Parents and gift shops want a small battery toy that shows children from six up how a machine can follow an instruction they have drawn. The child draws a thick black line on paper with the marker in the box, sets the robot on it, and the robot drives along it. It should be a friendly, slightly lopsided robot character: box head with lit eyes, ball-tipped antennae, claw arms that stay where the child puts them, and a pretend keypad on the chest.

It runs on indoor tables and floors, meets hair and dust, and gets pushed, pulled and held by its head. An adult changes the cells.

The buyer is a toy maker that moulds its own plastics and assembles by hand. Its moulds should open in a straight line, with side actions only where nothing else works. Its line has no station for loading software.

| Need | Target or limit |
|---|---|
| Yearly volume | 100,000 |
| Height | at most 105 mm |
| Width, arms at their widest | at most 95 mm |
| Depth | at most 60 mm |
| Mass with cells | at most 65 g |
| Line to follow | black, 6 mm wide, on matt white A4 |
| Tightest bend | 30 mm radius |
| Straight-line speed | at least 70 mm/s |
| Supply | 3 V, 0.21 W, replaceable cells |
| Running time per set | 1.7 h |
| Push down on the head | 30 N, brief |
| Outward pull on the cell door | 30 N, brief |
| Safety | EN 71-1 and EN IEC 62115; cells reached only with a tool, and the door's fastener stays with the door |

**Design reasoning**

**What the line and the child ask for**

The robot must sense a 6 mm line, turn inside 30 mm and survive 30 N, more than fifty times its own weight. The push on the head runs through neck, body, floor, the gearbox's two foot screws and the gearbox to the wheels. The pull on the door runs through its screw and its hooked edge.

**Decisions**

1. **Steer with two driven wheels.** One motor with a steered wheel would still need a second actuator. With two motors, stopping one wheel turns the toy. The tyre centres are 37.2 mm apart, so the toy's middle turns on an 18.6 mm radius, inside the 30 mm bend. A skid at the rear is the third support. The cells lie 6 mm behind the axle and keep weight on it.

2. **Straddle the line with two reflective sensors.** A single sensor can only follow one edge, so the toy would weave all the time. Two sensors 12 mm apart leave 3 mm on each side of a 6 mm line. They sit 14 mm ahead of the axle and 3 mm above the paper, in black wells that keep out daylight. White runs the motor on that side, and black shorts and stops it. A comparator and a half bridge per side do this without a processor, so there is no software to load.

3. **Use four LR44 cells.** Two AAA cells weigh about 23 g against 7.6 g for four LR44, which takes a 52.5 g toy to 68 g, over the limit. A single lithium coin cell gives 3 V but is not made for a steady 70 mA. Two series pairs in parallel give 3 V. Each pair has its own Schottky diode, so a reversed or flat pair takes no charge. A 150 mA resettable fuse and the slide switch follow.

4. **Gear down 63 to 1 in three meshes.** A 6 x 12 mm coreless motor turns at 7,000 rpm under load, and the tyre is 14 mm across.
   - The axle is only 7 mm above the paper, so the output gear stays at 28 teeth, module 0.3. Its chamber then clears the paper by 1.1 mm.
   - With 2.8 to 1 there, a two-mesh train would need 22.5 to 1 in the other mesh: about 202 teeth, or 61 mm across. That is deeper than the whole toy may be.
   - The train is 44/9 x 46/10 x 28/10 = 63.
   - Speed: 7,000 / 63 = 111 rpm, x π x 14 mm / 60 = 81 mm/s.
   - Torque: 0.04 mN·m x 63 x 0.65 = 1.6 mN·m per wheel. If the whole 0.52 N weight dragged at a friction of 0.3 and one wheel did all the work, it would need 0.52 x 0.3 x 7 = 1.1 mN·m.

5. **Hold all shafts in one gearbox shape, used twice.** Both ABS halves come from the same mould and meet on the toy's centre plane. Gears and shafts enter along their own axes into whole bores, so no bearing is split. Two 1 mm steel pins carry the idle gears and dowel the halves. Each axle has a 2.4 mm journal and knurled 1.5 mm ends. Output gear and wheel press up to its shoulders, which set the end play. A push at the head's edge can put all 30 N on one wheel, at the tyre's outer edge as the toy starts to tip. The axle's 1.5 mm end then sees 30 x 4.65 / 0.33 = 420 MPa. Soft steel yields at about 250 MPa and would bend, so the axles are of the cold-heading steel 23MnB4, hardened and tempered to a yield of at least 600 MPa. The margin is there because the knurl weakens their ends, and it costs a furnace run.

6. **Split the figure front and back.** A left-right split would put a seam through the face and chest. With the seam in the shoulder plane, neck and arms have flanges that are trapped as the shells close. Walls are 1.3 mm ABS. Torso and base are one piece per half, and the floor's rim lies in a groove of both.

7. **Make the arms stay by friction.** A 4 x 1 O-ring on each nylon arm's pivot is squeezed 20 % by a saddle in the shells. The right arm turns all round; the left one stops where its claw meets the leaning head.

8. **Lean the head on a bent neck.** The neck bends 14°. Its square flanges sit between ribs, so it cannot turn and twist the lamp leads in its bore.

9. **Keep the cells behind a captive screw.** Two toes hook the door's lower edge, and an M2 x 10 screw enters a brass insert. An E-clip lets the screw float 4.3 mm, and 2.8 mm frees it from the insert. The insert goes in from inside, so the screw pulls it against a shoulder. A rib 3 mm deep stiffens the free edge.

**How each family is made at 100,000 a year**

- Shells, floor, door, wheels, gearbox, shroud and trim: injection-moulded ABS, drafted. Only the neck needs a side core, for its bore.
- Arms: moulded PA6. Antennae: moulded TPU, which bends when poked.
- Gears: moulded, with acetal and nylon alternating so that unlike plastics mesh. Skid: moulded acetal.
- Tyres: pressed natural rubber, stretched on.
- Axles: cold-headed from wire, knurled, hardened and tempered, and nickel-plated.
- Cell contacts: stamped and bent, phosphor bronze at plus and spring steel at minus.
- Boards: FR4, 1 mm; their chips, diodes, fuse and trimmers aren't in the model yet.
- Bought: motors, cells, sensors, lamps, switch, connectors, pins, O-rings, insert, E-clip and screws.

**Leads that cannot be swapped**

The main board stands on edge behind the gearbox. Its four sockets all differ: PicoBlade 4-way for motors, 3-way for cells and 2-way for eyes, and JST SH 4-way for sensors. A clip on the gearbox guides the eye leads and a fork guides the sensor leads. The cell leads have a loop, so the back can be held 30 mm off while they are plugged in.

**Assembly and service**

1. Press pinions on the motors and output gears on the axles. Pass the axles through the gearbox halves and add wheels and tyres.
2. Stand the pins in one half, drop on the gears, close and screw the box, and press in the motors.
3. Build skid, shroud, sensor board, gearbox and main board onto the floor. Set the two sensor trimmers on a test line while they are open to reach.
4. Glue disc and lamps into the head's front, then close the head round antennae and neck.
5. Stake the keypad into the body front, and press the insert and the cell contacts into the back. Lay in chassis, head and arms with their O-rings, plug in eyes and cells, and screw on the back.
6. Load the cells, hook in the door and drive its screw. Later cell changes need only this step.

**Check against the brief**

| Target | Verdict |
|---|---|
| 100,000 a year | Not shown: the processes suit it, but mould cavities and hand-assembly time must be worked out |
| Height 105 mm | Met: 92 mm |
| Width 95 mm | Met: about 86 mm with both claws down |
| Depth 60 mm | Met: 52 mm |
| Mass 65 g | To be weighed: planned at 52.5 g; the pieces may add up to about 59 g |
| 6 mm line, 30 mm bend | To be tested; the pivot radius of 18.6 mm allows it. The marker needs carbon-black ink, as many black dyes reflect infrared |
| 70 mm/s | Missed on worn cells: 81 mm/s calculated on fresh ones at 2.3 V, but at most 81 x 1.8 / 2.3 = 63 mm/s when they are spent at 1.8 V. The gear ratio must come down, or the buyer say whether fresh cells count; then to be tested |
| 3 V, 0.21 W | Met in design: nominal 3 V x 70 mA; under that load fresh cells give about 2.3 V |
| 1.7 h | To be tested: 240 mAh / 70 mA = 3.4 h on paper, and I count on half at this drain |
| 30 N on the head | To be tested: at the head's edge an axle sees 420 MPa and yields at 600 MPa or more; the ABS tube and foot that carry it are still to be calculated |
| 30 N on the door | To be tested: a pull under one corner may lift it about 1.4 mm. The rib's stress needs a sum first, and a deeper rib if it nears yield |
| Safety | Tool access and captive screw met; the rest to be tested |
| Hair and dust | Not shown: the gears are boxed in, but hair can wind in behind the wheels, where a guard must be designed |
| Arms stay, head is pulled | To be tested, after sums for the O-rings' grip and the neck's flanges |

Weak spots, all still open:

- The front fin under the shroud stands 0.9 mm clear, so that the tyres keep their load on the edge of a card. The toy can therefore rock about 3° forward, which brings the sensors nearer the paper. The trimmed threshold must hold there too, or the fin come lower.
- Small cells trade running time for mass. Half of 3.4 h leaves nothing above 1.7 h, so if the test falls short, the lamps' 7 mA must be cut or the buyer asked about a shorter time.

design.py (build123d, millimetres) builds the pieces and their assembly, and ends with product, the parts list, where each made piece names the folder of its shop programs. Its other words: bodies: what moves as one, the first standing still; joins: how the copies of a body hold; joints: a tree, each at 0 in the pose drawn; holds_by: the pair that keeps a setting, or hand, or load; stops: copies that meet at the end of a range; couples: gears, screws, belts and cables; rolls: how it runs on the floor; cables: drawn only; order: each copy with the way it comes from, and how far; show: about six seconds of the product at work; along: threaded on before the wire is fixed; yearly: how many are made in a year; spec: the ratings, loads, sizes and flows of such a product; turn: leaves its place by turning; drives: what moves each axis. Part 1 of 2:

FILE: design.py
"""Drawbot: a line-following toy robot on two driven wheels, run by four button cells."""
import functools
import math
from collections import namedtuple

from build123d import *


# Shells lie as in their moulds: the seam at z = 0, x across, y the height above the paper.
WALL, THIN = 1.3, 1.1
DRAFT, RIB_DRAFT = 1.0, 0.6
PLAY, LEAD_IN = 0.1, 0.3

# Base
BASE_R, RIM_Z, RIM_DRAFT, SKIRT_Z = 26, 3.4, 0.25, 9.7
DOME_R, DOME_ANGLE, CROWN_R, CROWN_ANGLE = 11.6, 60, 8.5, 87
HUB_Z, HUB_R, HUB_X, HUB_EDGE, STEP_R, STEP_X = 14, 5.5, 28.9, 1.6, 6.6, 26.8
LINE = ((27, 16.8), (13.3, 13.5), (11.2, 10.7))
PLATE = ((9.8, 12.2), (11.6, 14.7), (10.6, 17))
LINE_W, LINE_DEPTH = 0.55, 0.4
WAIST_W, WAIST_R, WAIST_FOOT = 38, 6, 17
WAIST_FRONT, WAIST_REAR = 12.2, 13

# Torso
TORSO = ((22.4, 22.4), (28.8, 27.5), (20.1, 55.4))
TORSO_HALF, TORSO_CORNER, TORSO_EDGE = 14, 3.2, 2
FRONT_DRAFT, REAR_DRAFT = 1.5, 3
CHEST_TUCK, CHEST_BLEND = 9, 6  # below the crease the chest slopes inward
TORSO_TOP = TORSO[2][1]
BADGE_AT, BADGE_D, BADGE_H = (15.2, 48.4), 7.4, 1.2
DUMBBELL_D, DUMBBELL_PITCH, DUMBBELL_BAR, DUMBBELL_DEPTH = 1.8, 3.5, 0.8, 0.6
TAB_HEIGHTS, TAB_W, TAB_NOSE = (32, 42), 2, 1.5

# Key panel
PANEL_Z, PANEL_W, PANEL_H, PANEL_T, RECESS = 33.8, 32, 18.8, 1.2, 2.2
PAD_W, PAD_H, PAD_T = 28.2, 15.6, 0.7
FRAME_W, FRAME_T = 1.1, 0.45
KEY_W, KEY_H, KEY_TOP = 5.2, 3.7, 4.9
KEY_PLINTH = 3.5  # the gaps between the rows end here, so that their steel stands
KEY_COLUMNS, KEY_ROWS, KEY_PITCH = (-9.9, -3.6, 3.6, 9.9), 3, 4.35
PEG_X, PEG_D, STAKE_D, STAKE_H = 14, 1.8, 3, 0.8

# Shoulders and arms
SHOULDER_X, SHOULDER_Z, SHOULDER_RISE = 22.9, 50.1, 14
COLLAR_D, COLLAR_LONG, COLLAR_CONE, COLLAR_EDGE = 8.6, 2.8, 15, 0.4
# The pivot runs in the collar and in a saddle behind it, and its flange lies between the two
PIVOT_D, PIVOT_FLANGE_D, PIVOT_LONG, JOURNAL_D, PIVOT_PLAY = 5, 6.8, 6.4, 5.4, 0.2
SADDLE_T, SADDLE_HALF, SADDLE_FLARE = 2, 4.3, 0.5
ORING_BORE, ORING_CORD, GROOVE_W = 4, 1, 1.2  # O-ring 4 x 1 in the pivot's groove, squeezed 20% by the saddle
GROOVE_X = -COLLAR_LONG - PLAY - THIN
UPPER_ARM, UPPER_ANGLE, UPPER_D = 14.8, 17, (4.7, 3.7)
ELBOW_D, ELBOW_END_D, ELBOW_W, ELBOW_DISH_D, ELBOW_DISH = 6.2, 5.6, 6.2, (4.6, 3.4), 0.5
FOREARM, FORE_ANGLE, FORE_D = 14.8, 107, 3.8
CLAW_R, CLAW_T, CLAW_W, CLAW_TIP_W, CLAW_ARC, CLAW_TURN = 5.9, 2.2, 6.4, 3.2, 190, 10
RIGHT_ARM_TURN, LEFT_ARM_TURN = -3, -9
LEFT_ARM_RANGE = [-135.5, 146]  # the left claw meets the leaning head; the right one turns all round

# Neck
NECK_BEND, HEAD_TILT, NECK_D, RING_D, RING_T, RINGS = 27, 14, 13.2, 15, 2.2, 3
NECK_BORE, NECK_BORE_X, SPIGOT, NECK_FLANGE, NECK_SEAT = 7.8, -0.5, (12.4, 10.6), (15, 13.2), 1.9
NECK_FLANGE_T = 1.8  # takes a push on the head
NECK_KEY_X = 6  # ribs that keep the square flanges from turning

# Head
HEAD_W, HEAD_H, HEAD_CORNER, HEAD_EDGE, HEAD_SHIFT = 42.4, 18, 2.9, 1.8, 1
HEAD_FRONT, HEAD_REAR, HEAD_REAR_DRAFT = 12.3, 11, 5
BIG_EYE, BIG_RING_D, BIG_RING_H = (-8.4, -0.6), 15.2, 2.3
DISC_D, DISC_T, DISC_SUNK, PUPIL_D = 10.6, 1.2, 0.4, 3.9
DISC_GATE_R, RELIEF_W, RELIEF_DEPTH = 3.5, 1.8, 0.6  # a groove under the disc takes its gate's stub and spare glue
SMALL_EYE, SMALL_RING_D, SMALL_RING_H, SMALL_CUP_D = (12.3, -1.7), 9.4, 1.9, 5.4
RING_EDGE, RING_BEVEL = 0.9, 0.35
LAMP_D, LAMP_FLANGE_D, LAMP_LONG, LAMP_PITCH, LAMP_SEAT = 3, 3.8, 5.16, 2.54, 0.9  # 3 mm LED
ANTENNA_X, ANTENNA_SPLAY, ANTENNA_LONG, STALK_D, BALL_D = 7.6, 35, 7.5, 3.5, 7.8
# Each stalk runs on through the wall to a flange and an eye, which a cross pin of the head passes
ROOT_LONG, ROOT_FLANGE, ROOT_FLANGE_T, ROOT_EYE_D, ROOT_EYE_T = 1.7, (7.6, 6.8), 1.6, 5.4, 3.6
CROSS_PIN, CROSS_PIN_D, CROSS_PIN_GRIP = (6.4, 4.4), 2, 1.5

# Screws: thread-forming 2 x 6
SCREW_D, SCREW_LONG, SCREW_HEAD_D = 2, 6, 3.8
PILOT_D, CLEAR_D, BOSS_D, WELL_D = 1.6, 2.2, 4.2, 4.2
TOP_SCREW, TOP_REACH = (11.6, 50.5), 5
BASE_SCREW, BASE_PILOT = (16.2, 17.8), 11
HEAD_SCREW, HEAD_REACH = (15, 3), 3.5

# Cell box: LR44 cells to IEC 60086, 11.6 across and 5.0 to 5.4 high
CELL_D, CELL_H, TROUGH_D = 11.6, 5.4, 12
CELL_Z, CELL_Y, TROUGH_X = 39.5, 6.05, (3.2, 17.5)
SCOOP_X, SCOOP_Y = (4.6, 13.6), 3.5  # lets a fingernail under the cells
DOOR_W, DOOR_H, DOOR_T, DOOR_CORNER = 38, 15, 2, 1.5
DOOR_Y, SHELF_Y = TORSO_HALF - DOOR_T, 9
DOOR_BOSS_D, DOOR_BOSS_Y, DOOR_SEAT_Y = 6.4, 11, 12.3
DOOR_RIB, DOOR_RIB_T = ((5.2, 7.3), (5.6, 6.8)), 1.5  # the rib along the free edge, from the cells' axis: at its root and at its tip
TOE_X, TOE_W, TOE_LONG = 12.8, 8, 1
# Captive screw M2 x 10. Its keeper sits in a groove next to the thread, deep in a pocket: the screw floats 4.3 in the door, and 2.8 take it out of the insert
DOOR_SCREW_LONG, DOOR_THREAD, DOOR_HOLE_D = 10, 4, 2.4
KEEPER_D, KEEPER_T, KEEPER_GAP, KEEPER_GROOVE, KEEPER_POCKET_D = 4, 0.4, 1.28, (1.5, 0.44), 4.6  # DIN 6799 1.5
KEEPER_Y = DOOR_SEAT_Y - DOOR_SCREW_LONG + DOOR_THREAD
# The M2 insert's knurl is 3.4 across, 0.4 over its hole. It goes in from inside, so that the screw pulls it against a shoulder
INSERT_HOLE_D, INSERT_LONG, INSERT_Y, INSERT_BOSS_D = 3, 3, 5.1, 6.4
STRIP_T, STRIP_W, STRIP_BEND_R = 0.2, 5, 0.8
BLADE_Y, PLATE_RIDGE, PLATE_LIP = (0.63, 10.9), 0.3, 1
TAG_W, TAG_Y, TAG_HOLE_D, TAG_HOLE_Y = 2.2, -6.5, 0.8, -5  # the lead is soldered 3 clear of the plastic
TAG_BARB_W, TAG_BARB_Y, TAG_BARB_LONG = 2.7, (-0.1, -1.1), 0.7
SLOT_W, SLOT_T, SLOT_Y = 2.62, 0.3, -2
LEAF_W, LEAF_KNEE_Y, LEAF_TOE, LEAF_TOE_ANGLE, LEAF_GUIDE = 2.05, 3.2, 1.6, 30, 1.8
LEAF_FREE = 10  # the hairpin is formed so many degrees more open than it sits, and presses on the lowest cells too

# Drive: 44/9 x 46/10 x 28/10 = 63 to 1
# The wheels have long teeth and the pinions thick ones: with all bearing play taken up the contact ratios are 1.31, 1.36 and 1.28
MODULE, SHIFT, TIP_CLEAR, BACKLASH = 0.3, 0.35, 0.25, 0.05
WHEEL_ADDENDUM, PINION_THICKER = 1.2, 0.02
MOTOR_TEETH, FIRST_TEETH, SECOND_TEETH, OUTPUT_TEETH, PINION_TEETH = 9, 44, 46, 28, 10
TYRE_D, TYRE_X, TYRE_RIBS, TREAD, TYRE_STRETCH = 14, (16.8, 20.4), 36, 0.2, 0.5
WHEEL_D, WHEEL_FLANGE_D, WHEEL_HUB_D, WHEEL_X = 11, 12.4, 3.6, (15.75, 15.9)
AXLE_Z = TYRE_D / 2
SECOND_Z = AXLE_Z + MODULE * (OUTPUT_TEETH + PINION_TEETH) / 2
FIRST_Z = SECOND_Z + MODULE * (SECOND_TEETH + PINION_TEETH) / 2
SWELL_ROOM = 0.05  # the nylon first gear grows in room air, and the motor's pinion can't give way
MOTOR_Z = FIRST_Z + MODULE * (FIRST_TEETH + MOTOR_TEETH) / 2 + SWELL_ROOM
MOTOR_D, MOTOR_LONG, MOTOR_X, SHAFT_D, SHAFT_OUT = 6, 12, 3.55, 0.8, 3.2
MOTOR_BORE, MOTOR_SEAT = 6.2, 8
CRUSH_RIBS, CRUSH_D, CRUSH_W, CRUSH_LONG = 3, 5.9, 0.6, 6.8  # the can is pressed between straight crush ribs, up to the bulkhead
PINION_X, PINION_W, PINION_FLATS = MOTOR_X - SHAFT_OUT, 1.8, 0.75  # pressed flush with the shaft's end
FIRST_X, SECOND_X, OUTPUT_X = (0.05, 0.5, 1.7, 4.2), (0.05, 2.5, 3.8, 7), (4.5, 6.5, 7)
GEAR_HUB_D, OUTPUT_HUB_D, END_PLAY, TIP_ROOM, BORE_LEAD = 2.5, 3.6, 0.15, 0.3, 0.2
PIN_D, FIRST_PIN, SECOND_PIN = 1, 16, 22
AXLE_D, AXLE_JOURNAL_D, AXLE_LONG, AXLE_POINT, RUNNING, PRESS = 1.5, 2.4, 15.7, 0.3, 0.08, 0.02
TUBE_D, PINION_ROOM, PINION_HOLE_D = 4.5, 2.3, 4.2
HOUSING_SCREW, HOUSING_SCREW_LONG, HOUSING_SEAT, HOUSING_BOSS = (27, 7.2), 8, 3.7, 5.2
FOOT_SCREW, FOOT_LONG, FOOT_Z, FOOT_T, FOOT_RIB_Y, FOOT_RIB = (12.8, 6.8), 9.2, 9.8, 1.3, 4, 4.5
FORK_AT, FORK_W, FORK_GAP, FORK_END = (17.8, 5.4), 2, 1.2, 9  # holds the sensor leads
CLIP_W, CLIP_ROOM, CLIP_THROAT, CLIP_T = 3, (1, 1.5), 0.5, 0.9  # holds the eye leads

# Floor and what stands on it
FLOOR_T, LEDGE, FLOOR_KEY_W = 1.2, 1.2, 2
FLOOR_TOP, FLOOR_R, LIP_R = RIM_Z + FLOOR_T, BASE_R - WALL - 0.2, BASE_R - WALL - LEDGE
FLOOR_FILLET, ROOT_FILLET = FLOOR_T / 2, FLOOR_T / 4  # along rim and beams; round the bosses and in the step under the rim
GATE_FLAT = 0.6  # on the rim: keeps the gate's stub off the body's groove
WHEEL_SLOT = (15.3, 21, 15)
BEAM_Y, BEAM_LONG, BEAM_H = 8.8, 42, 4
SKID_Y, SKID_D = 21.2, 3.6
SKID_HOLE_D, SKID_PEG_D, SKID_PEG_LONG, BARB, BARB_LONG = 2.5, 2.35, 4, 0.4, 1.2
SKID_SLIT = (0.8, 1.2)  # at its root and at the legs' tips, which close further than the barbs
FIN_Y, FIN_T, FIN_R, FIN_LIFT = -15, 1.4, 4.5, 0.9  # the front skid clears the edge of a card, so that the tyres keep their load
SENSOR, SENSOR_X, SENSOR_Y = (10.2, 5.8, 7), 6, -14  # TCRT5000
SENSOR_SCREW, SHROUD_Z, EAR_T = (14.8, -13.6), 2, 1
BOARD_T, SENSOR_BOARD_Z = 1, 10
SENSOR_BOARD = ((17.6, -9.7), (17.6, -16.2), (12.6, -20.5), (5, -23.5))
SENSOR_WIRE_Y, SENSOR_WIRE_PITCH = -21.8, 2.1
MAIN_W, MAIN_H, MAIN_Y, MAIN_CORNER = 28, 11.5, 14, 1.5
MAIN_BOARD = ((MAIN_W / 2, 0), (MAIN_W / 2, MAIN_H - MAIN_CORNER), (MAIN_W / 2 - MAIN_CORNER, MAIN_H))
POST_X, POST_D, POST_TOP, HOLD_DOWN_X, BOARD_PLAY = (12.9, 15.2), 3.4, 10.4, 11.2, 0.3
# Wire-to-board series. From the socket's mouth: pins to its row of pads, out to the plug's end, set_back to the board's edge
Series = namedtuple("Series", "pitch deep high wall pins out set_back")
PICOBLADE = Series(pitch=1.25, deep=5.5, high=3.5, wall=0.6, pins=4.45, out=1.2, set_back=0)  # Molex 53048 and 51021
JST_SH = Series(pitch=1, deep=4.25, high=2.9, wall=0.5, pins=4.6, out=2, set_back=1.5)  # SM04B-SRSS-TB and SHR-04V-S
PLUG_GRIP = 0.04
# Ways, x and series: no two are alike, so that no leads can be swapped
PLUGS = {"Motor": (4, -9.8, PICOBLADE), "Cell": (3, -2.65, PICOBLADE), "Eye": (2, 3.25, PICOBLADE), "Sensor": (4, 9.8, JST_SH)}
SWITCH, SWITCH_Z, KNOB, KNOB_LONG, SWITCH_TRAVEL = (8.6, 4.4, 4.4), 4.8, 1.5, 3, 2  # SK-12D07
WIRE_D, WAY_D = 0.6, 0.3

FRONT = Location(Plane.XZ)
REAR = Rot(0, 0, 180) * FRONT
SIDES = (1, -1)
UP = (Align.CENTER, Align.CENTER, Align.MIN)


def tan(angle):
    return math.tan(math.radians(angle))


def polar(radius, angle):
    return Vector(radius, 0).rotate(Axis.Z, angle)


def both_sides(points):
    """A symmetric outline from its right half."""
    return [*points, *[(-x, y) for x, y in reversed(points)]]


def pair(x, y):
    return [(x, y), (-x, y)]


def oblong(x0, x1, y0, y1, radius=0):
    with BuildSketch() as outline:
        with Locations(((x0 + x1) / 2, (y0 + y1) / 2)):
            Rectangle(abs(x1 - x0), abs(y1 - y0))
        if radius:
            fillet(outline.vertices(), radius)
    return outline.sketch


def centred(width, height, at=(0, 0), radius=0):
    return oblong(at[0] - width / 2, at[0] + width / 2, at[1] - height / 2, at[1] + height / 2, radius)


def stub(outline, root, tip, angle=RIB_DRAFT):
    """A rib, pad or pocket that has this outline at z = root and narrows by its draft toward z = tip."""
    with BuildPart() as rib:
        extrude(outline, abs(tip - root), dir=(0, 0, 1))
        if angle:
            draft([f for f in rib.faces() if abs(f.normal_at().Z) < 0.5], Plane.XY, angle)
    return (rib.part if tip > root else rib.part.mirror(Plane.XY)).moved(Pos(0, 0, root))


def post(at, d, tip, root, angle=RIB_DRAFT):
    """A boss or core pin of diameter d at z = tip, which widens by its draft toward z = root."""
    way, long = Plane((*at, tip), z_dir=(0, 0, root - tip)), abs(root - tip)
    return Solid.make_cone(d / 2, d / 2 + long * tan(angle), long, way) if angle else Solid.make_cylinder(d / 2, long, way)


def turned(points, axis=Axis.Z, plane=Plane.XZ):
    with BuildPart() as body:
        with BuildSketch(plane):
            Polygon(*points, align=None)
        revolve(axis=axis)
    return body.part


def lead_in(at, d, mouth, way, size=LEAD_IN):
    """The chamfer of a hole of diameter d that runs from z = mouth this way."""
    return post(at, d - size, mouth + way * 1.5 * size, mouth, 45)


def shoulder_plane(side):
    """In a shell: x along the shoulder's axis, outward from the collar's face."""
    return Plane((side * SHOULDER_X, SHOULDER_Z, 0), x_dir=polar(1, 90 - side * (90 - SHOULDER_RISE)), z_dir=(0, 0, 1))


def neck_frame(angle):
    """The section of the neck so many degrees along its bend."""
    return Pos(-NECK_BEND, 0, TORSO_TOP) * Rot(0, -angle, 0) * Pos(NECK_BEND, 0, 0)


HEAD = neck_frame(HEAD_TILT) * Pos(-HEAD_SHIFT, 0, HEAD_H / 2)
NECK = neck_frame(HEAD_TILT / 2) * FRONT


# ---------------------------------------------------------------- skins

def dome(inset, foot):
    """The base, so far inside its skin; foot is the profile from the skirt down to the axis."""
    knee = Vector(BASE_R - DOME_R, SKIRT_Z)
    with BuildPart() as base:
        with BuildSketch():
            with BuildLine():
                flank = CenterArc(knee, DOME_R - inset, 0, DOME_ANGLE)
                crown = CenterArc(knee + polar(DOME_R - CROWN_R, DOME_ANGLE), CROWN_R - inset, DOME_ANGLE, CROWN_ANGLE - DOME_ANGLE)
                top = crown @ 1
                Polyline(top, (0, top.Y + top.X * tan(90 - CROWN_ANGLE)), *reversed(foot), flank @ 0)
            make_face()
        revolve(axis=Axis.Y, revolution_arc=180)
        mirror(about=Plane.XY, mode=Mode.REPLACE)
    return base.part


def plain_dome(inset):
    return dome(inset, [(BASE_R - inset, RIM_Z + RIM_DRAFT), (LIP_R, RIM_Z), (0, RIM_Z)])


def tub(outline, depth, angle, edge, inset, tuck=0):
    """Half of a drafted box with a rounded edge, so far inside its skin; tuck slopes its face below the torso's crease."""
    with BuildPart() as box:
        add(stub(offset(outline, -inset, mode=Mode.PRIVATE) if inset else outline, 0, depth - inset, angle))
        if tuck:
            split(bisect_by=Plane((0, TORSO[1][1], depth), z_dir=(0, -tan(tuck), 1)).offset(-inset), keep=Keep.BOTTOM)
            fillet(box.edges().filter_by(Axis.X).group_by(Axis.Z)[-1].sort_by(Axis.Y)[0], CHEST_BLEND - inset)
        rims = [e for face in box.faces() if face.normal_at().Z > 0.9 for e in face.edges()]
        fillet([e for e in rims if rims.count(e) == 1], edge - inset)
    return box.part


def hub(inset):
    """The dummy wheel hub on the base's right side."""
    root, step, face = WAIST_W / 2 - 3, STEP_X - inset, HUB_X - inset
    with BuildPart() as cap:
        with BuildSketch(Plane((0, HUB_Z, 0))) as profile:
            Polygon((root, 0), (root, STEP_R - inset), (step, STEP_R - inset), (step + 0.1, HUB_R - inset), (face, HUB_R - inset), (face + 0.2, 0), align=None)
            fillet(profile.vertices().sort_by(Axis.X)[-2], HUB_EDGE - inset)
        revolve(axis=Axis((0, HUB_Z, 0), (1, 0, 0)), revolution_arc=180)
    return cap.part


@functools.cache
def body_form(front, inset, base=None):
    """Torso, waist and base of one body half as one solid, so far inside the skin."""
    with BuildSketch() as outline:
        Polygon(*both_sides(TORSO), align=None)
        fillet(outline.vertices(), TORSO_CORNER)
    waist = WAIST_FRONT if front else WAIST_REAR
    with BuildPart() as form:
        add(base or plain_dome(inset))
        add(tub(outline.sketch, TORSO_HALF, FRONT_DRAFT if front else REAR_DRAFT, TORSO_EDGE, inset, CHEST_TUCK if front else 0))
        with BuildSketch(Plane.XZ.offset(-WAIST_FOOT + inset)):
            Polygon(*both_sides([(WAIST_W / 2 - inset, 0), (WAIST_W / 2 - inset - waist * tan(DRAFT), waist - inset)]), align=None)
            fillet(vertices().group_by(Axis.Y)[-1], WAIST_R - inset)
        extrude(amount=TORSO[1][1] - WAIST_FOOT, dir=(0, 1, 0))
        add([hub(inset), hub(inset).mirror(Plane.YZ)])
    return form.part


@functools.cache
def body_room(front):
    """The room in a body half: open below, with the groove that takes the floor."""
    r, lip, slope = BASE_R - WALL, LIP_R, 0.05
    low, high = FLOOR_TOP - 2 * PLAY, FLOOR_TOP + FLOOR_T
    groove = [(r, high + THIN + slope), (lip, high + THIN), (lip, high + slope), (r, high), (r, low), (lip, low - slope), (lip, 0), (0, 0)]
    return body_form(front, WALL, dome(WALL, groove))


def panel_lines(front):
    """The groove round the base and, in front, the sunk plate."""
    path = both_sides(LINE) if front else pair(*LINE[0])
    with BuildPart() as lines:
        with BuildSketch():
            with BuildLine():
                Polyline(*path)
                offset(amount=LINE_W / 2, kind=Kind.INTERSECTION)
            make_face()
            if front:
                Polygon(*both_sides(PLATE), align=None)
        extrude(amount=BASE_R + 1, dir=(0, 0, 1))
        add(plain_dome(LINE_DEPTH), mode=Mode.SUBTRACT)
    return lines.part


def round_seat(plane, d, start, end):
    """The half above the seam of a round hole along the plane's x."""
    with BuildPart() as seat:
        with BuildSketch(plane):
            Polygon((start, 0), (end, 0), (end, d / 2), (start, d / 2), align=None)
        revolve(axis=Axis(plane.origin, plane.x_dir), revolution_arc=180)
    return seat.part


def collar(plane):
    """Half of a shoulder's collar: a flat cone with a soft edge."""
    root, r = 1 - COLLAR_LONG, COLLAR_D / 2
    with BuildPart() as boss:
        with BuildSketch(plane) as profile:
            Polygon((root, 0), (PLAY / 2, 0), (-1.5 * PLAY, r), (root, r - root * tan(COLLAR_CONE)), align=None)
            fillet(profile.vertices().sort_by(Axis.X)[-2], COLLAR_EDGE)
        revolve(axis=Axis(plane.origin, plane.x_dir), revolution_arc=180)
    return boss.part


def oval_seat(x, size, y0, y1):
    """The half above the seam of an oval boss or hole that stands upright."""
    with BuildPart() as seat:
        with BuildSketch(Plane.XZ.offset(-y0)):
            with Locations((x, 0)):
                SlotOverall(*size)
        extrude(amount=y1 - y0, dir=(0, 1, 0))
        split(bisect_by=Plane.XY)
    return seat.part


def saddle_bore(plane):
    """It flares at the seam, so that the closing halves don't nip the friction ring."""
    r, back = (JOURNAL_D + PIVOT_PLAY) / 2, GROOVE_X - SADDLE_T - 2 * LEAD_IN
    with BuildPart() as bore:
        add(round_seat(plane, 2 * r, back, GROOVE_X + PLAY))
        with BuildSketch(Plane(plane.origin, x_dir=plane.y_dir, z_dir=plane.x_dir).offset(back)):
            Polygon(*both_sides([(r + SADDLE_FLARE, 0), (r - SADDLE_FLARE, 3 * SADDLE_FLARE)]), align=None)
        extrude(amount=GROOVE_X + PLAY - back, dir=plane.x_dir)
    return bore.part


def body_notches():
    """The halves of the neck's hole and of the shoulders' two bearings."""
    neck = oval_seat(0, [s + 2 * PLAY for s in SPIGOT], TORSO_TOP - NECK_SEAT - 1, TORSO_TOP + 1)
    return [neck, *[bore for s in SIDES for bore in (round_seat(shoulder_plane(s), PIVOT_D + PIVOT_PLAY, -COLLAR_LONG - 0.5, 1), saddle_bore(shoulder_plane(s)))]]


@functools.cache
def body_skin(front):
    with BuildPart() as skin:
        add(body_form(front, 0, plain_dome(0) - panel_lines(front)))
        add([collar(shoulder_plane(s)) for s in SIDES])
    return skin.part


def neck_keys(x, skin, inward, depth):
    """Two ribs that end just short of the neck's flange."""
    heights = (skin + inward * WALL, skin + inward * (NECK_SEAT + WALL))
    return [stub(oblong(at - WALL / 2, at + WALL / 2, *heights), depth, NECK_FLANGE[1] / 2 + PLAY) for at in (x - NECK_KEY_X, x + NECK_KEY_X)]


def body_seats():
    """Level pads for the flanges of the neck and the arms, and the arms' saddles; they run on to the end wall, so that the core draws."""
    neck = stub(oblong(-NECK_FLANGE[0] / 2, NECK_FLANGE[0] / 2, TORSO_TOP - NECK_SEAT, TORSO_TOP), 0, TORSO_HALF, -RIB_DRAFT)
    pad = stub(oblong(-COLLAR_LONG, 0, -PIVOT_FLANGE_D / 2, PIVOT_FLANGE_D / 2), 0, TORSO_HALF, -RIB_DRAFT)
    saddle = stub(oblong(GROOVE_X - PLAY - SADDLE_T, GROOVE_X - PLAY, -SADDLE_HALF, 2 * SADDLE_HALF), 0, TORSO_HALF, -RIB_DRAFT)
    right = [rib.moved(shoulder_plane(1).location) for rib in (pad, saddle)]
    return [neck, *neck_keys(0, TORSO_TOP, -1, TORSO_HALF), *right, *[rib.mirror(Plane.YZ) for rib in right]]


def locating_tab(wall, depth):
    """A rib on the wall whose inner face runs along y of that plane; its nose reaches inside the other half."""
    with BuildPart() as tab:
        add(stub(oblong(-TAB_W, WALL, -THIN / 2 - 0.1, THIN / 2 + 0.1), depth, 0).moved(wall.location))
        add(stub(oblong(-TAB_W + 0.15, -PLAY - 0.05, -THIN / 2 + 0.05, THIN / 2 - 0.05), 0.1, -TAB_NOSE, 2).moved(wall.location))
    return tab.part


def button(at, d, face, height, edge):
    """A round boss with a soft edge on the face at that z."""
    with BuildPart() as boss:
        add(post(at, d - 2 * height * tan(3), face + height, face - THIN, 3))
        fillet(boss.faces().sort_by(Axis.Z)[-1].edges(), edge)
    return boss.part


def screw_boss(at, tip, root):
    return post(at, BOSS_D, tip, root)


def pilot(at, mouth, bottom):
    """The drafted hole of a thread-forming screw, with a lead-in."""
    r, deep = PILOT_D / 2, abs(bottom - mouth)
    hole = turned([(0, 0), (r + 0.25, 0), (r, 0.3), (r - deep * tan(RIB_DRAFT), deep), (0, deep)])
    return hole.moved(Location(Plane((*at, mouth), z_dir=(0, 0, bottom - mouth))))


def screw_well(at, reach, depth, wall=0):
    """The well that hides a screw's head in a rear half, or with wall its outside."""
    return post(at, WELL_D + 2 * wall, -reach + (0 if wall else WALL), depth)


# ---------------------------------------------------------------- body

def panel_recess(wall=0):
    outline = centred(PANEL_W + 2 * (PLAY + wall), PANEL_H + 2 * (PLAY + wall), (0, PANEL_Z), 0.5 + wall)
    return stub(outline, TORSO_HALF - RECESS - wall, TORSO_HALF + 1, -DRAFT)


def floor_key():
    return stub(oblong(-FLOOR_KEY_W / 2, FLOOR_KEY_W / 2, FLOOR_TOP - 0.5, FLOOR_TOP + FLOOR_T + 0.5), BASE_R - WALL / 2, LIP_R + 0.1, 2)


@functools.cache
def make_body_front():
    corner, top = Vector(TORSO[1]), Vector(TORSO[2])
    along = (top - corner).normalized()
    with BuildPart() as inside:
        add([panel_recess(WALL), *body_seats()])
        for at in pair(*TOP_SCREW):
            add(screw_boss(at, TOP_REACH, TORSO_HALF))
        for at in pair(*BASE_SCREW):
            add(screw_boss(at, 0, BASE_R))
        for height in TAB_HEIGHTS:
            outward = Vector(along.Y, -along.X)
            spot = corner + along * ((height - corner.Y) / along.Y) - outward * WALL
            tab = locating_tab(Plane(spot, x_dir=outward, z_dir=(0, 0, 1)), TORSO_HALF)
            add([tab, tab.mirror(Plane.YZ)])
        add(body_form(True, WALL / 2) + stub(centred(4 * BASE_R, 8 * BASE_R), 0, -TOP_REACH, 0), mode=Mode.INTERSECT)
    with BuildPart() as shell:
        add(body_skin(True))
        add(body_room(True), mode=Mode.SUBTRACT)
        add([inside.part, floor_key()])
        add(button(BADGE_AT, BADGE_D, TORSO_HALF, BADGE_H, 0.4))
        with BuildSketch(Plane((*BADGE_AT, TORSO_HALF + BADGE_H))):
            with GridLocations(DUMBBELL_PITCH, 0, 2, 1):
                Circle(DUMBBELL_D / 2)
            Rectangle(DUMBBELL_PITCH, DUMBBELL_BAR)
        extrude(amount=-DUMBBELL_DEPTH, mode=Mode.SUBTRACT)
        add([panel_recess(), *body_notches()], mode=Mode.SUBTRACT)
        add([post(at, PEG_D + 0.2, TORSO_HALF - RECESS - WALL - 1, TORSO_HALF, 0) for at in pair(PEG_X, PANEL_Z)], mode=Mode.SUBTRACT)
        add([pilot(at, TOP_REACH, TORSO_HALF - WALL - 0.2) for at in pair(*TOP_SCREW)], mode=Mode.SUBTRACT)
        add([pilot(at, 0, BASE_PILOT) for at in pair(*BASE_SCREW)], mode=Mode.SUBTRACT)
    return shell.part


def trough(side, wall=0):
    """The room for one pair of cells, or with wall its outside."""
    r, top = TROUGH_D / 2 + wall, TORSO_HALF + 1
    x0, x1 = TROUGH_X[0] - wall, TROUGH_X[1] + wall
    flare = (top - CELL_Y) * tan(RIB_DRAFT)
    with BuildPart() as room:
        with BuildSketch(Plane.YZ):
            with BuildLine():
                bed = CenterArc((CELL_Z, CELL_Y), r, 180 + RIB_DRAFT, 180 - 2 * RIB_DRAFT)
                Polyline(bed @ 1, (CELL_Z + r + flare, top), (CELL_Z - r - flare, top), bed @ 0)
            make_face()
        extrude(amount=side * DOOR_W, dir=(1, 0, 0))
        add(stub(oblong(side * x0, side * x1, 0, 2 * CELL_Z), -wall, top, -RIB_DRAFT), mode=Mode.INTERSECT)
    return room.part


def door_recess(wall=0):
    outline = centred(DOOR_W + 2 * (PLAY + wall), DOOR_H + 2 * (PLAY + wall), (0, CELL_Z), DOOR_CORNER + PLAY + wall)
    return stub(outline, DOOR_Y - wall, TORSO_HALF + 1, -DRAFT)


def cell_mouth(wall=0):
    """The shelf that the door's ribs stand on, and a nail scoop beside each pair of cells; with wall their outsides."""
    low, high = CELL_Z - TROUGH_D / 2 + 0.5 - wall, CELL_Z + DOOR_H / 2 + wall
    shelf = stub(oblong(-TROUGH_X[1] + 0.5 - wall, TROUGH_X[1] - 0.5 + wall, low, high), SHELF_Y - wall, TORSO_HALF, -RIB_DRAFT)
    scoops = [oblong(s * (SCOOP_X[0] - wall), s * (SCOOP_X[1] + wall), CELL_Z, high - PLAY, 1 + wall) for s in SIDES]
    return [shelf, *[stub(scoop, SCOOP_Y - wall, SHELF_Y + 0.5, -RIB_DRAFT) for scoop in scoops]]


def door_screw_hole():
    """The keeper's pocket, the shoulder with a funnel that finds the screw's tip, and behind it the insert's hole."""
    mouth, r, clear = INSERT_Y - INSERT_LONG - LEAD_IN, INSERT_HOLE_D / 2, (CLEAR_D + PLAY) / 2
    floor, pocket = KEEPER_Y - 2 * PLAY, KEEPER_POCKET_D / 2
    profile = [(0, mouth), (r + LEAD_IN, mouth), (r, mouth + LEAD_IN), (r, INSERT_Y), (clear, INSERT_Y), (clear, floor - LEAD_IN), (clear + LEAD_IN, floor),
               (pocket - PLAY, floor), (pocket, SHELF_Y - LEAD_IN), (pocket + LEAD_IN, SHELF_Y), (0, SHELF_Y)]
    return turned(profile).moved(Pos(0, CELL_Z))


def toe_pockets(reach, top):
    edge = CELL_Z - DOOR_H / 2 - PLAY
    return [stub(oblong(x - TOE_W / 2 - 0.2, x + TOE_W / 2 + 0.2, edge, edge + reach), DOOR_Y - 1.9, top, 0) for x in (TOE_X, -TOE_X)]


def toe_windows():
    """Where the door's toes pass the ledge."""
    return toe_pockets(2.5, TORSO_HALF)


def toe_rooms():
    """Where the toes lie, behind the wall."""
    return toe_pockets(-2, DOOR_Y)


def contact_places():
    """Each trough's end walls, and the way that each faces."""
    return [(s * wall, s * way) for s in SIDES for wall, way in zip(TROUGH_X, SIDES)]


def contact_slot(wall, way):
    """The tag's barbs bite into its ends; its mouth is a funnel."""
    bed = CELL_Y - TROUGH_D / 2
    corners = ((0, BLADE_Y[0]), (0, SLOT_Y), (SLOT_T, SLOT_Y), (SLOT_T, bed - 2 * LEAD_IN), (SLOT_T + 2 * LEAD_IN, BLADE_Y[0]))
    with BuildPart() as slot:
        with BuildSketch(Plane.XZ.offset(-CELL_Z)):
            Polygon(*[(wall + way * x, z) for x, z in corners[::way]], align=None)
        extrude(amount=SLOT_W / 2, both=True)
    return slot.part


def spring_guides():
    """A rib on each side of each minus spring; the cells meet them before the spring is overstrained."""
    near = STRIP_W / 2 + 1.5 * PLAY
    ribs = [oblong(s * (TROUGH_X[1] - LEAF_GUIDE), s * (TROUGH_X[1] + 0.5), CELL_Z + way * near, CELL_Z + way * (near + THIN)) for s in SIDES for way in SIDES]
    return [stub(rib, BLADE_Y[0], SHELF_Y) for rib in ribs]


@functools.cache
def make_body_rear():
    """The rear half: cell box, screw wells and the ribs that hold the main board down, all."""
    with BuildPart() as inside:
        add([door_recess(WALL), *body_seats(), *[trough(s, THIN) for s in SIDES], *cell_mouth(THIN)])
        add(post((0, CELL_Z), INSERT_BOSS_D, INSERT_Y - INSERT_LONG - LEAD_IN, SHELF_Y))
        for wall, way in contact_places():
            add(stub(oblong(wall - way * (THIN - PLAY), wall + way * (SLOT_T + THIN), CELL_Z - SLOT_W / 2 - THIN, CELL_Z + SLOT_W / 2 + THIN), 0, SLOT_Y))
        for at in pair(*TOP_SCREW):
            add(screw_well(at, TOP_REACH, TORSO_HALF, 1))
            add(stub(oblong(at[0] - 2, at[0] + 2, at[1], TORSO_TOP), TORSO_HALF, 0))
        for at in pair(*BASE_SCREW):
            add(screw_well(at, 0, BASE_R, 1))
        for x in (HOLD_DOWN_X, -HOLD_DOWN_X):
            add(stub(oblong(x - 0.6, x + 0.6, FLOOR_TOP + MAIN_H + BOARD_PLAY / 2, TORSO[0][1]), BASE_R - 5, MAIN_Y - BOARD_T))
        add(body_form(False, WALL / 2) + stub(centred(4 * BASE_R, 8 * BASE_R), 0, -TOP_REACH - 1, 0), mode=Mode.INTERSECT)
    with BuildPart() as shell:
        add(body_skin(False))
        add(body_room(False), mode=Mode.SUBTRACT)
        add([inside.part, floor_key()])
        add([door_recess(), *body_notches()], mode=Mode.SUBTRACT)
        add([trough(s) for s in SIDES], mode=Mode.SUBTRACT)
        for cut in (*cell_mouth(), door_screw_hole(), *toe_windows(), *toe_rooms(), *[contact_slot(*place) for place in contact_places()]):
            add(cut, mode=Mode.SUBTRACT)
        add(spring_guides())
        for places, reach in ((pair(*TOP_SCREW), TOP_REACH), (pair(*BASE_SCREW), 0)):
            add([screw_well(at, reach, BASE_R) for at in places], mode=Mode.SUBTRACT)
            add([post(at, CLEAR_D, -reach - 1, 2, 0) for at in places], mode=Mode.SUBTRACT)
    return shell.part


def make_cell_door():
    """Toes hold its lower edge and a deep rib stiffens the upper one; the cross rib takes the screw's pull. Its inner face is z = 0."""
    edge, deep = -DOOR_H / 2, SHELF_Y - DOOR_Y
    (root, tip), clear = DOOR_RIB, KEEPER_POCKET_D / 2 + PLAY
    with BuildPart() as door:
        add(stub(centred(DOOR_W, DOOR_H, radius=DOOR_CORNER), 0, DOOR_T, 2))
        add(post((0, 0), DOOR_BOSS_D, DOOR_BOSS_Y - DOOR_Y, 0))
        with BuildSketch(Plane.YZ):
            Polygon((root[0], 0), (tip[0], deep), (tip[1], deep), (root[1], 0), align=None)
        extrude(amount=TROUGH_X[1] - 0.8, both=True)
        for ends in ((clear, tip[1] - 0.5), (-clear, -clear - 2)):
            add(stub(oblong(-DOOR_RIB_T / 2, DOOR_RIB_T / 2, *ends), 0, deep, 2))
        for x in (TOE_X, -TOE_X):
            with BuildSketch(Plane.YZ.offset(x)):
                Polygon((edge + 0.1, 0.2), (edge, 0), (edge - TOE_LONG, -0.1), (edge - TOE_LONG, -1.1), (edge, -1.5), (edge + 1.5, -1.5), (edge + 1.6, 0.2), align=None)
            extrude(amount=TOE_W / 2, both=True)
        add(post((0, 0), WELL_D, DOOR_SEAT_Y - DOOR_Y, DOOR_T), mode=Mode.SUBTRACT)
        Cylinder(DOOR_HOLE_D / 2, 4 * DOOR_T, mode=Mode.SUBTRACT)
    return door.part


def key_panel(peg_long):
    with BuildPart() as panel:
        add(stub(centred(PANEL_W, PANEL_H, radius=0.5), 0, PANEL_T + FRAME_T, DRAFT))
        add(stub(centred(PANEL_W - 2 * FRAME_W, PANEL_H - 2 * FRAME_W, radius=0.5), PANEL_T + FRAME_T, PANEL_T, 10), mode=Mode.SUBTRACT)
        add(stub(centred(PAD_W, PAD_H, radius=0.5), PANEL_T, PANEL_T + PAD_T, 10))
        for x in KEY_COLUMNS:
            add(stub(centred(KEY_W + 0.2, (KEY_ROWS - 1) * KEY_PITCH + KEY_H + 0.2, (x, 0), 0.5), PANEL_T, KEY_PLINTH, DRAFT))
            for row in range(KEY_ROWS):
                at = (x, (row - (KEY_ROWS - 1) / 2) * KEY_PITCH)
                add(stub(centred(KEY_W, KEY_H, at, 0.5), KEY_PLINTH, KEY_TOP, 1.5))
                add(stub(centred(KEY_W - 1.9, KEY_H - 1.9, at, 0.3), 0, KEY_TOP - PANEL_T, DRAFT), mode=Mode.SUBTRACT)
        fillet([e for f in panel.faces().group_by(Axis.Z)[-1] for e in f.edges()], 0.25)
        add([post(at, PEG_D, -peg_long, 0, 0) for at in pair(PEG_X, 0)])
    return panel.part


def make_key_panel():
    """Twelve dummy keys; its two pegs are heat-staked inside the chest."""
    with BuildPart() as panel:
        add(key_panel(WALL))
        with Locations(*[(x, y, -WALL) for x, y in pair(PEG_X, 0)]):
            Cylinder(STAKE_D / 2, STAKE_H, align=(Align.CENTER, Align.CENTER, Align.MAX))
    return panel.part


def make_arm():
    """x is the shoulder's axis, from the collar's face; the claw lies toward +y."""
    elbow = polar(UPPER_ARM, UPPER_ANGLE)
    upper = Plane(origin=(0, 0, 0), x_dir=elbow, z_dir=(0, 0, 1))
    fore = Plane(origin=elbow, x_dir=polar(1, FORE_ANGLE), z_dir=(0, 0, 1))
    palm = Plane(origin=elbow + fore.x_dir * FOREARM, x_dir=polar(1, FORE_ANGLE + CLAW_TURN), z_dir=(0, 0, 1))
    with BuildPart() as claw:
        with BuildSketch(palm):
            with BuildLine():
                outer = CenterArc((0, 0), CLAW_R, 180 - CLAW_ARC / 2, CLAW_ARC)
                inner = CenterArc((0, 0), CLAW_R - CLAW_T, 180 - CLAW_ARC / 2, CLAW_ARC)
                Line(outer @ 0, inner @ 0)
                Line(outer @ 1, inner @ 1)
            make_face()
        extrude(amount=CLAW_W / 2, dir=(0, 0, 1))
        draft([f for f in claw.faces() if abs(f.normal_at().Z) < 0.5], Plane.XY, 2)
        with BuildSketch(Plane(palm.origin, x_dir=palm.x_dir, z_dir=-palm.y_dir)):
            Polygon((-CLAW_R / 2, CLAW_W / 2), (1, CLAW_TIP_W / 2), (1, CLAW_W / 2), align=None)
        extrude(amount=CLAW_R + 1, both=True, mode=Mode.SUBTRACT)
        mirror(about=Plane.XY)
    with BuildPart() as drum:
        with BuildSketch(Plane.XZ) as profile:
            half, (rim, floor) = ELBOW_W / 2, ELBOW_DISH_D
            with BuildLine():
                barrel = TangentArc((ELBOW_D / 2, 0), (ELBOW_END_D / 2, half), tangent=polar(1, 92))
                Polyline(barrel @ 1, (rim / 2, half), (floor / 2, half - ELBOW_DISH), (0, half - ELBOW_DISH), (0, 0), barrel @ 0)
            make_face()
            fillet(profile.vertices().sort_by(Axis.X)[-2], 0.3)
        revolve()
        mirror(about=Plane.XY)
    with BuildPart() as arm:
        add(turned([(-1, 0), (-1, UPPER_D[0] / 2), (UPPER_ARM, UPPER_D[1] / 2), (UPPER_ARM, 0)], Axis((0, 0, 0), upper.x_dir), upper))
        split(bisect_by=Plane.YZ.offset(PLAY))
        flange, journal = GROOVE_X + THIN, GROOVE_X - GROOVE_W
        add(turned([(-PIVOT_LONG, 0), (-PIVOT_LONG, JOURNAL_D / 2 - 2 * LEAD_IN), (LEAD_IN - PIVOT_LONG, JOURNAL_D / 2), (journal, JOURNAL_D / 2),
                    (journal, ORING_BORE / 2), (GROOVE_X, ORING_BORE / 2), (GROOVE_X, PIVOT_FLANGE_D / 2), (flange, PIVOT_FLANGE_D / 2),
                    (flange, PIVOT_D / 2), (PLAY, PIVOT_D / 2), (PLAY, 0)], Axis.X, Plane.XY))
        add(drum.part.moved(Pos(elbow)))
        wrist = FOREARM - CLAW_R + CLAW_T / 2
        add(turned([(0, 0), (0, FORE_D / 2), (wrist, FORE_D / 2), (wrist, 0)], Axis(elbow, fore.x_dir), fore))
        add(claw.part)
    return arm.part


# ---------------------------------------------------------------- neck and head

def neck_section(angle):
    """In the neck, which lies like a shell: y runs along the bend."""
    return NECK.inverse() * neck_frame(angle) * FRONT


def make_neck():
    """Three rings along a bend, an oval spigot with a square flange at each end, and a straight bore along y for the lamp wires."""
    foot, top = neck_section(0), neck_section(HEAD_TILT)
    with BuildPart() as ring:
        Cylinder(RING_D / 2, RING_T, rotation=(90, 0, 0))
        fillet(ring.edges().filter_by(GeomType.CIRCLE), RING_T / 2 - 0.1)
    with BuildSketch() as between:
        Polygon(*[(end * Pos(x, y)).position for end, x, y in ((foot, -RING_D, 0.02), (foot, RING_D, 0.02), (top, RING_D, -0.02), (top, -RING_D, -0.02))], align=None)
    with BuildPart() as neck:
        with BuildSketch(foot * Plane.XZ.location):
            Circle(NECK_D / 2)
        revolve(axis=Axis((-NECK_BEND, 0, 0), (0, 0, 1)), revolution_arc=HEAD_TILT)
        for k in range(RINGS):
            add(ring.part.moved(neck_section(HEAD_TILT * (k + 0.5) / RINGS)))
        add(stub(between.sketch, 0, RING_D), mode=Mode.INTERSECT)
        for end, way in ((foot, -1), (top, 1)):
            near, far = way * (NECK_SEAT + PLAY), way * (NECK_SEAT + PLAY + NECK_FLANGE_T)
            add(oval_seat(0, SPIGOT, -way * 0.5, way * (NECK_SEAT + 0.5)).moved(end))
            add(stub(oblong(-NECK_FLANGE[0] / 2, NECK_FLANGE[0] / 2, near, far), 0, NECK_FLANGE[1] / 2).moved(end))
        mirror(about=Plane.XY)
        add(neck_bore(), mode=Mode.SUBTRACT)
    return neck.part


def neck_bore(reach=RING_D):
    return post((NECK_BORE_X, 0), NECK_BORE, -8, reach).moved(Rot(90, 0, 0))


@functools.cache
def head_form(front, inset):
    depth, angle = (HEAD_FRONT, DRAFT) if front else (HEAD_REAR, HEAD_REAR_DRAFT)
    return tub(centred(HEAD_W, HEAD_H, radius=HEAD_CORNER), depth, angle, HEAD_EDGE, inset)


def head_notches(front):
    """The halves of the holes for the neck and the antennae."""
    neck = oval_seat(HEAD_SHIFT if front else -HEAD_SHIFT, [s + 2 * PLAY for s in SPIGOT], -HEAD_H / 2 - 1, -HEAD_H / 2 + NECK_SEAT + 1)
    stalks = [Plane((s * ANTENNA_X, HEAD_H / 2, 0), x_dir=polar(1, 90 - s * ANTENNA_SPLAY), z_dir=(0, 0, 1)) for s in SIDES]
    return [neck, *[round_seat(stalk, STALK_D + PLAY, -STALK_D, STALK_D / 2) for stalk in stalks]]


def cross_pin_web(x, depth):
    """Ties a cross pin or its socket to the head's top, up to the antenna's flange."""
    return stub(oblong(x - THIN / 2 - PLAY, x + THIN / 2 + PLAY, CROSS_PIN[1], HEAD_H / 2), depth, ROOT_FLANGE[1] / 2 + 2 * PLAY)


def head_shell(front):
    with BuildPart() as shell:
        add(head_form(front, 0))
        add(head_form(front, WALL), mode=Mode.SUBTRACT)
        x = HEAD_SHIFT if front else -HEAD_SHIFT
        pad = stub(centred(NECK_FLANGE[0], NECK_SEAT, (x, (NECK_SEAT - HEAD_H) / 2)), 0, HEAD_FRONT, -RIB_DRAFT)
        add((pad + neck_keys(x, -HEAD_H / 2, 1, HEAD_FRONT)) & head_form(front, WALL / 2))
        add(head_notches(front), mode=Mode.SUBTRACT)
    return shell.part


LAMP_FLANGE_Y = HEAD_FRONT - WALL - LAMP_SEAT
DISC_Y = HEAD_FRONT + BIG_RING_H - DISC_SUNK - DISC_T

@functools.cache
def make_head_front():
    big_top, small_top = HEAD_FRONT + BIG_RING_H, HEAD_FRONT + SMALL_RING_H
    with BuildPart() as inside:
        add([screw_boss(at, HEAD_REACH, HEAD_FRONT) for at in pair(*HEAD_SCREW)])
        add([post(at, LAMP_D + 2.1, LAMP_FLANGE_Y, HEAD_FRONT) for at in (BIG_EYE, SMALL_EYE)])
        side = locating_tab(Plane((HEAD_W / 2 - WALL, -HEAD_SCREW[1], 0)), HEAD_FRONT)
        add([side, side.mirror(Plane.YZ), locating_tab(Plane((0, HEAD_H / 2 - WALL, 0), x_dir=(0, 1, 0), z_dir=(0, 0, 1)), HEAD_FRONT)])
        for at in pair(*CROSS_PIN):
            add([post(at, CROSS_PIN_D - PLAY, -ROOT_FLANGE[1] / 2 - PLAY - CROSS_PIN_GRIP, HEAD_FRONT), cross_pin_web(at[0], HEAD_FRONT)])
        add(head_form(True, WALL / 2) + stub(centred(HEAD_W, HEAD_H), 0, -HEAD_REAR, 0), mode=Mode.INTERSECT)
    with BuildPart() as head:
        add([head_shell(True), inside.part])
        add([button(BIG_EYE, BIG_RING_D, HEAD_FRONT, BIG_RING_H, RING_EDGE), button(SMALL_EYE, SMALL_RING_D, HEAD_FRONT, SMALL_RING_H, RING_EDGE)])
        add([post(BIG_EYE, DISC_D + 0.15, DISC_Y, big_top, 3), lead_in(BIG_EYE, DISC_D + 0.3, big_top, -1, RING_BEVEL)], mode=Mode.SUBTRACT)
        with BuildSketch(Plane((*BIG_EYE, DISC_Y))):
            Circle(DISC_GATE_R + RELIEF_W / 2)
            Circle(DISC_GATE_R - RELIEF_W / 2, mode=Mode.SUBTRACT)
        extrude(amount=-RELIEF_DEPTH, taper=3, mode=Mode.SUBTRACT)
        add(post(SMALL_EYE, PUPIL_D, small_top - 0.8, small_top, math.degrees(math.atan((SMALL_CUP_D - PUPIL_D) / 2 / 0.8))), mode=Mode.SUBTRACT)
        for at in (BIG_EYE, SMALL_EYE):
            add(post(at, PUPIL_D, HEAD_FRONT - 0.4, big_top, 0), mode=Mode.SUBTRACT)
            add(post(at, LAMP_D + 0.1, LAMP_FLANGE_Y - 1, big_top, 0), mode=Mode.SUBTRACT)
        add([pilot(at, HEAD_REACH, HEAD_FRONT - WALL - 0.2) for at in pair(*HEAD_SCREW)], mode=Mode.SUBTRACT)
    return head.part


@functools.cache
def make_head_rear():
    with BuildPart() as head:
        add(head_shell(False))
        mouth = ROOT_FLANGE[1] / 2 + PLAY
        for at in pair(*CROSS_PIN):
            add((cross_pin_web(at[0], HEAD_REAR) + post(at, BOSS_D - 0.4, mouth, HEAD_REAR)) & head_form(False, WALL / 2))
            add([post(at, CROSS_PIN_D - PLAY / 2, HEAD_REAR - WALL, mouth), lead_in(at, CROSS_PIN_D + PLAY, mouth, 1)], mode=Mode.SUBTRACT)
        for at in pair(*HEAD_SCREW):
            add(screw_well(at, HEAD_REACH, HEAD_REAR - WALL / 2, 1))
            add([screw_well(at, HEAD_REACH, HEAD_REAR + 1), post(at, CLEAR_D, -HEAD_REACH - 1, 0, 0)], mode=Mode.SUBTRACT)
    return head.part


def make_eye_disc():
    with BuildPart() as disc:
        add(post((0, 0), DISC_D, DISC_T, 0, 0))
        fillet(disc.faces().sort_by(Axis.Z)[-1].edges(), 0.3)
        Cylinder(PUPIL_D / 2, 4 * DISC_T, mode=Mode.SUBTRACT)
    return disc.part


def make_antenna():
    """Hard TPU, 64 Shore D. The head's top is y = 0; flange and eye lie below it."""
    stalk = Plane((0, 0, 0), x_dir=polar(1, 90 - ANTENNA_SPLAY), z_dir=(0, 0, 1))
    eye, under = Vector(CROSS_PIN) - Vector(ANTENNA_X, HEAD_H / 2), -ROOT_LONG - ROOT_FLANGE_T
    with BuildSketch() as lug:
        with Locations(eye):
            Circle(ROOT_EYE_D / 2)
    with BuildPart() as root:
        add(stub(oblong(eye.X - ROOT_FLANGE[0] / 2, eye.X + ROOT_FLANGE[0] / 2, under, -ROOT_LONG), 0, ROOT_FLANGE[1] / 2, DRAFT))
        add(stub(lug.sketch, 0, ROOT_EYE_T / 2, DRAFT))
        mirror(about=Plane.XY)
    with BuildPart() as antenna:
        with BuildSketch(stalk):
            with Locations((ANTENNA_LONG, 0)):
                Circle(BALL_D / 2)
            with Locations(((ANTENNA_LONG - STALK_D) / 2 - 0.5, 0)):
                Rectangle(ANTENNA_LONG + STALK_D + 1, STALK_D)
            split(bisect_by=Plane.XZ, keep=Keep.BOTTOM)
        revolve(axis=Axis((0, 0, 0), stalk.x_dir))
        split(bisect_by=Plane.XZ.offset(ROOT_LONG + ROOT_FLANGE_T / 2), keep=Keep.BOTTOM)
        add(root.part)
        with Locations(eye):
            Cylinder(CROSS_PIN_D / 2 + PLAY, 2 * ROOT_FLANGE[1], mode=Mode.SUBTRACT)
    return antenna.part


# ---------------------------------------------------------------- drive

def tip_r(teeth, pinion=False):
    return MODULE * (teeth / 2 + (1 + SHIFT if pinion else WHEEL_ADDENDUM - SHIFT))


def gear_outline(teeth, pinion):
    """Involute teeth of 20 degrees, radial below the base circle. A wheel has a tooth toward +x, a pinion a gap toward -x."""
    shift, thicker = (SHIFT, PINION_THICKER) if pinion else (-SHIFT, -PINION_THICKER - BACKLASH)
    base, tip = MODULE * teeth / 2 * math.cos(math.radians(20)), tip_r(teeth, pinion)
    root = tip - MODULE * (1 + WHEEL_ADDENDUM + TIP_CLEAR)
    involute = lambda a: math.tan(a) - a
    half = lambda r: math.degrees((math.pi / 2 + 2 * shift * tan(20) + thicker / MODULE) / teeth + involute(math.radians(20)) - involute(math.acos(min(base / r, 1))))
    radii, pitch = (root, base, (base + tip) / 2, tip), 360 / teeth
    with BuildSketch() as outline:
        with BuildLine():
            for k in range(teeth):
                middle = k * pitch + (180 + pitch / 2 if pinion else 0)
                rise, fall = ([polar(r, middle + way * half(r)) for r in radii] for way in (-1, 1))
                Line(*rise[:2])
                ThreePointArc(*rise[1:])
                Line(rise[3], fall[3])
                ThreePointArc(*fall[:0:-1])
                Polyline(fall[1], fall[0], polar(root, middle + pitch - half(root)))
        make_face()
    return outline.sketch


def make_motor_pinion():
    """The shaft crushes the six flats of the bore, which grips without straining the hub."""
    with BuildPart() as pinion:
        extrude(gear_outline(MOTOR_TEETH, True), PINION_W, dir=(0, 0, 1))
        with BuildSketch():
            RegularPolygon(PINION_FLATS / 2, 6, major_radius=False)
        extrude(amount=SHAFT_OUT, mode=Mode.SUBTRACT)
        add(lead_in((0, 0), SHAFT_D, PINION_W, -1, BORE_LEAD), mode=Mode.SUBTRACT)
    return pinion.part


def compound_gear(teeth, stations):
    """Hub, wheel and pinion in a row along z, which is measured from the housing's middle."""
    start, wheel, pinion, end = stations
    with BuildPart() as gear:
        add(post((0, 0), GEAR_HUB_D, start, wheel))
        add(stub(gear_outline(teeth, False), wheel, pinion, 0))
        add(stub(gear_outline(PINION_TEETH, True), pinion, end, 0))
        Cylinder((PIN_D + RUNNING) / 2, 4 * end, mode=Mode.SUBTRACT)
        add([lead_in((0, 0), PIN_D + RUNNING, mouth, way, BORE_LEAD) for mouth, way in ((start, 1), (end, -1))], mode=Mode.SUBTRACT)
    return gear.part


def make_first_gear():
    return compound_gear(FIRST_TEETH, FIRST_X)


def make_second_gear():
    return compound_gear(SECOND_TEETH, SECOND_X)


def make_output_gear():
    start, face, end = OUTPUT_X
    with BuildPart() as gear:
        add(stub(gear_outline(OUTPUT_TEETH, False), start, face, 0))
        add(post((0, 0), OUTPUT_HUB_D, end, face))
        Cylinder((AXLE_D - PRESS) / 2, 4 * end, mode=Mode.SUBTRACT)
        add(lead_in((0, 0), AXLE_D - PRESS, end, -1, BORE_LEAD), mode=Mode.SUBTRACT)
    return gear.part


def axle_profile():
    r, journal, root = AXLE_D / 2, AXLE_JOURNAL_D / 2, BORE_LEAD - 0.05
    gear, wheel = OUTPUT_X[2] - OUTPUT_X[0], WHEEL_X[0] - OUTPUT_X[0]
    return [(0, 0), (r - AXLE_POINT, 0), (r, AXLE_POINT), (r, gear - root), (r + root, gear), (journal, gear),
            (journal, wheel), (r + root, wheel), (r, wheel + root), (r, AXLE_LONG - AXLE_POINT), (r - AXLE_POINT, AXLE_LONG), (0, AXLE_LONG)]


def make_axle():
    """Output gear and wheel are pressed on its knurled ends up to the journal's shoulders, which so set the end play."""
    return turned(axle_profile())


def make_wheel():
    """A cup, open toward the housing, with a flange that the tyre lies against."""
    hub, flange = WHEEL_X
    (seat, face), r, bore = TYRE_X, WHEEL_D / 2, (AXLE_D - PRESS) / 2
    with BuildPart() as wheel:
        with BuildSketch(Plane.XZ):
            Polygon((bore + BORE_LEAD, hub), (WHEEL_HUB_D / 2, hub), (WHEEL_HUB_D / 2 + 0.1, face - THIN), (r - THIN - 0.1, face - THIN), (r - THIN, flange),
                    (WHEEL_FLANGE_D / 2, flange), (WHEEL_FLANGE_D / 2, seat), (r, seat), (r - 0.04, face - 0.4), (r - 0.4, face), (bore, face), (bore, hub + BORE_LEAD), align=None)
        revolve()
    return wheel.part


def make_tyre():
    with BuildPart() as tyre:
        with BuildSketch():
            Circle(TYRE_D / 2)
            with PolarLocations(TYRE_D / 2, TYRE_RIBS, start_angle=180 / TYRE_RIBS):
                Circle(TREAD, mode=Mode.SUBTRACT)
            Circle((WHEEL_D - TYRE_STRETCH) / 2, mode=Mode.SUBTRACT)
        extrude(amount=TYRE_X[1] - TYRE_X[0])
    return tyre.part


FIRST_ROOM, SECOND_ROOM, OUTPUT_ROOM = (tip_r(n) + TIP_ROOM for n in (FIRST_TEETH, SECOND_TEETH, OUTPUT_TEETH))
FIRST_END, SECOND_END, BULKHEAD_X, TUBE_END = FIRST_X[3] + END_PLAY, SECOND_X[3] + END_PLAY, PINION_X + PINION_W + 0.2, WHEEL_X[0] - END_PLAY
# Height, radius and depth of the gears' chambers, and height, depth and mouth of the pins' holes
CHAMBERS = ((MOTOR_Z, MOTOR_BORE / 2, BULKHEAD_X), (FIRST_Z, FIRST_ROOM, BULKHEAD_X), (FIRST_Z, PINION_ROOM, FIRST_END),
            (SECOND_Z, SECOND_ROOM, FIRST_END), (SECOND_Z, PINION_ROOM, SECOND_END), (AXLE_Z, OUTPUT_ROOM, SECOND_END))
PIN_HOLES = ((FIRST_Z, FIRST_PIN / 2 + PLAY / 2, FIRST_END), (SECOND_Z, SECOND_PIN / 2 + PLAY / 2, SECOND_END))
CLEAR_EAR, PILOT_EAR = HOUSING_SCREW, (HOUSING_SCREW[0], -HOUSING_SCREW[1])
BARREL_TOP = MOTOR_Z + MOTOR_BORE / 2 + THIN + 2 * PLAY


@functools.cache
def housing_rooms():
    """All that opens toward the seam: chambers, the pins' holes, the axle's bearing and the screws' holes, with a lead-in for the pins, the axle and the thread."""
    with BuildPart() as rooms:
        add([post((height, 0), 2 * r, depth, 0) for height, r, depth in CHAMBERS])
        add(post((MOTOR_Z, 0), PINION_HOLE_D, MOTOR_X, 0))
        for height, depth, mouth in PIN_HOLES:  # the pin wedges in the deep end
            add([post((height, 0), PIN_D - 2 * PRESS, depth, mouth, 0.5), lead_in((height, 0), PIN_D, mouth, 1)])
        add([post((AXLE_Z, 0), AXLE_JOURNAL_D + RUNNING, TUBE_END, SECOND_END, 0), lead_in((AXLE_Z, 0), AXLE_JOURNAL_D + RUNNING, SECOND_END, 1)])
        add([post(CLEAR_EAR, CLEAR_D, HOUSING_SEAT, 0), pilot(PILOT_EAR, 0, HOUSING_BOSS)])
    return rooms.part


def motor_seat():
    """A drafted bore with crush ribs; they begin with a ramp."""
    at, grip, mouth = (MOTOR_Z, 0), MOTOR_X + CRUSH_LONG, MOTOR_X + MOTOR_SEAT
    with BuildPart() as seat:
        add(post(at, MOTOR_BORE - 1.5 * PLAY, MOTOR_X, mouth, DRAFT))
        with BuildSketch(Plane((*at, MOTOR_X))):
            with PolarLocations(CRUSH_D / 2, CRUSH_RIBS):
                Rectangle(THIN, CRUSH_W, align=(Align.MIN, Align.CENTER))
        extrude(amount=MOTOR_SEAT, mode=Mode.SUBTRACT)
        add(post(at, CRUSH_D - PLAY, grip, mouth, 20))
    return seat.part
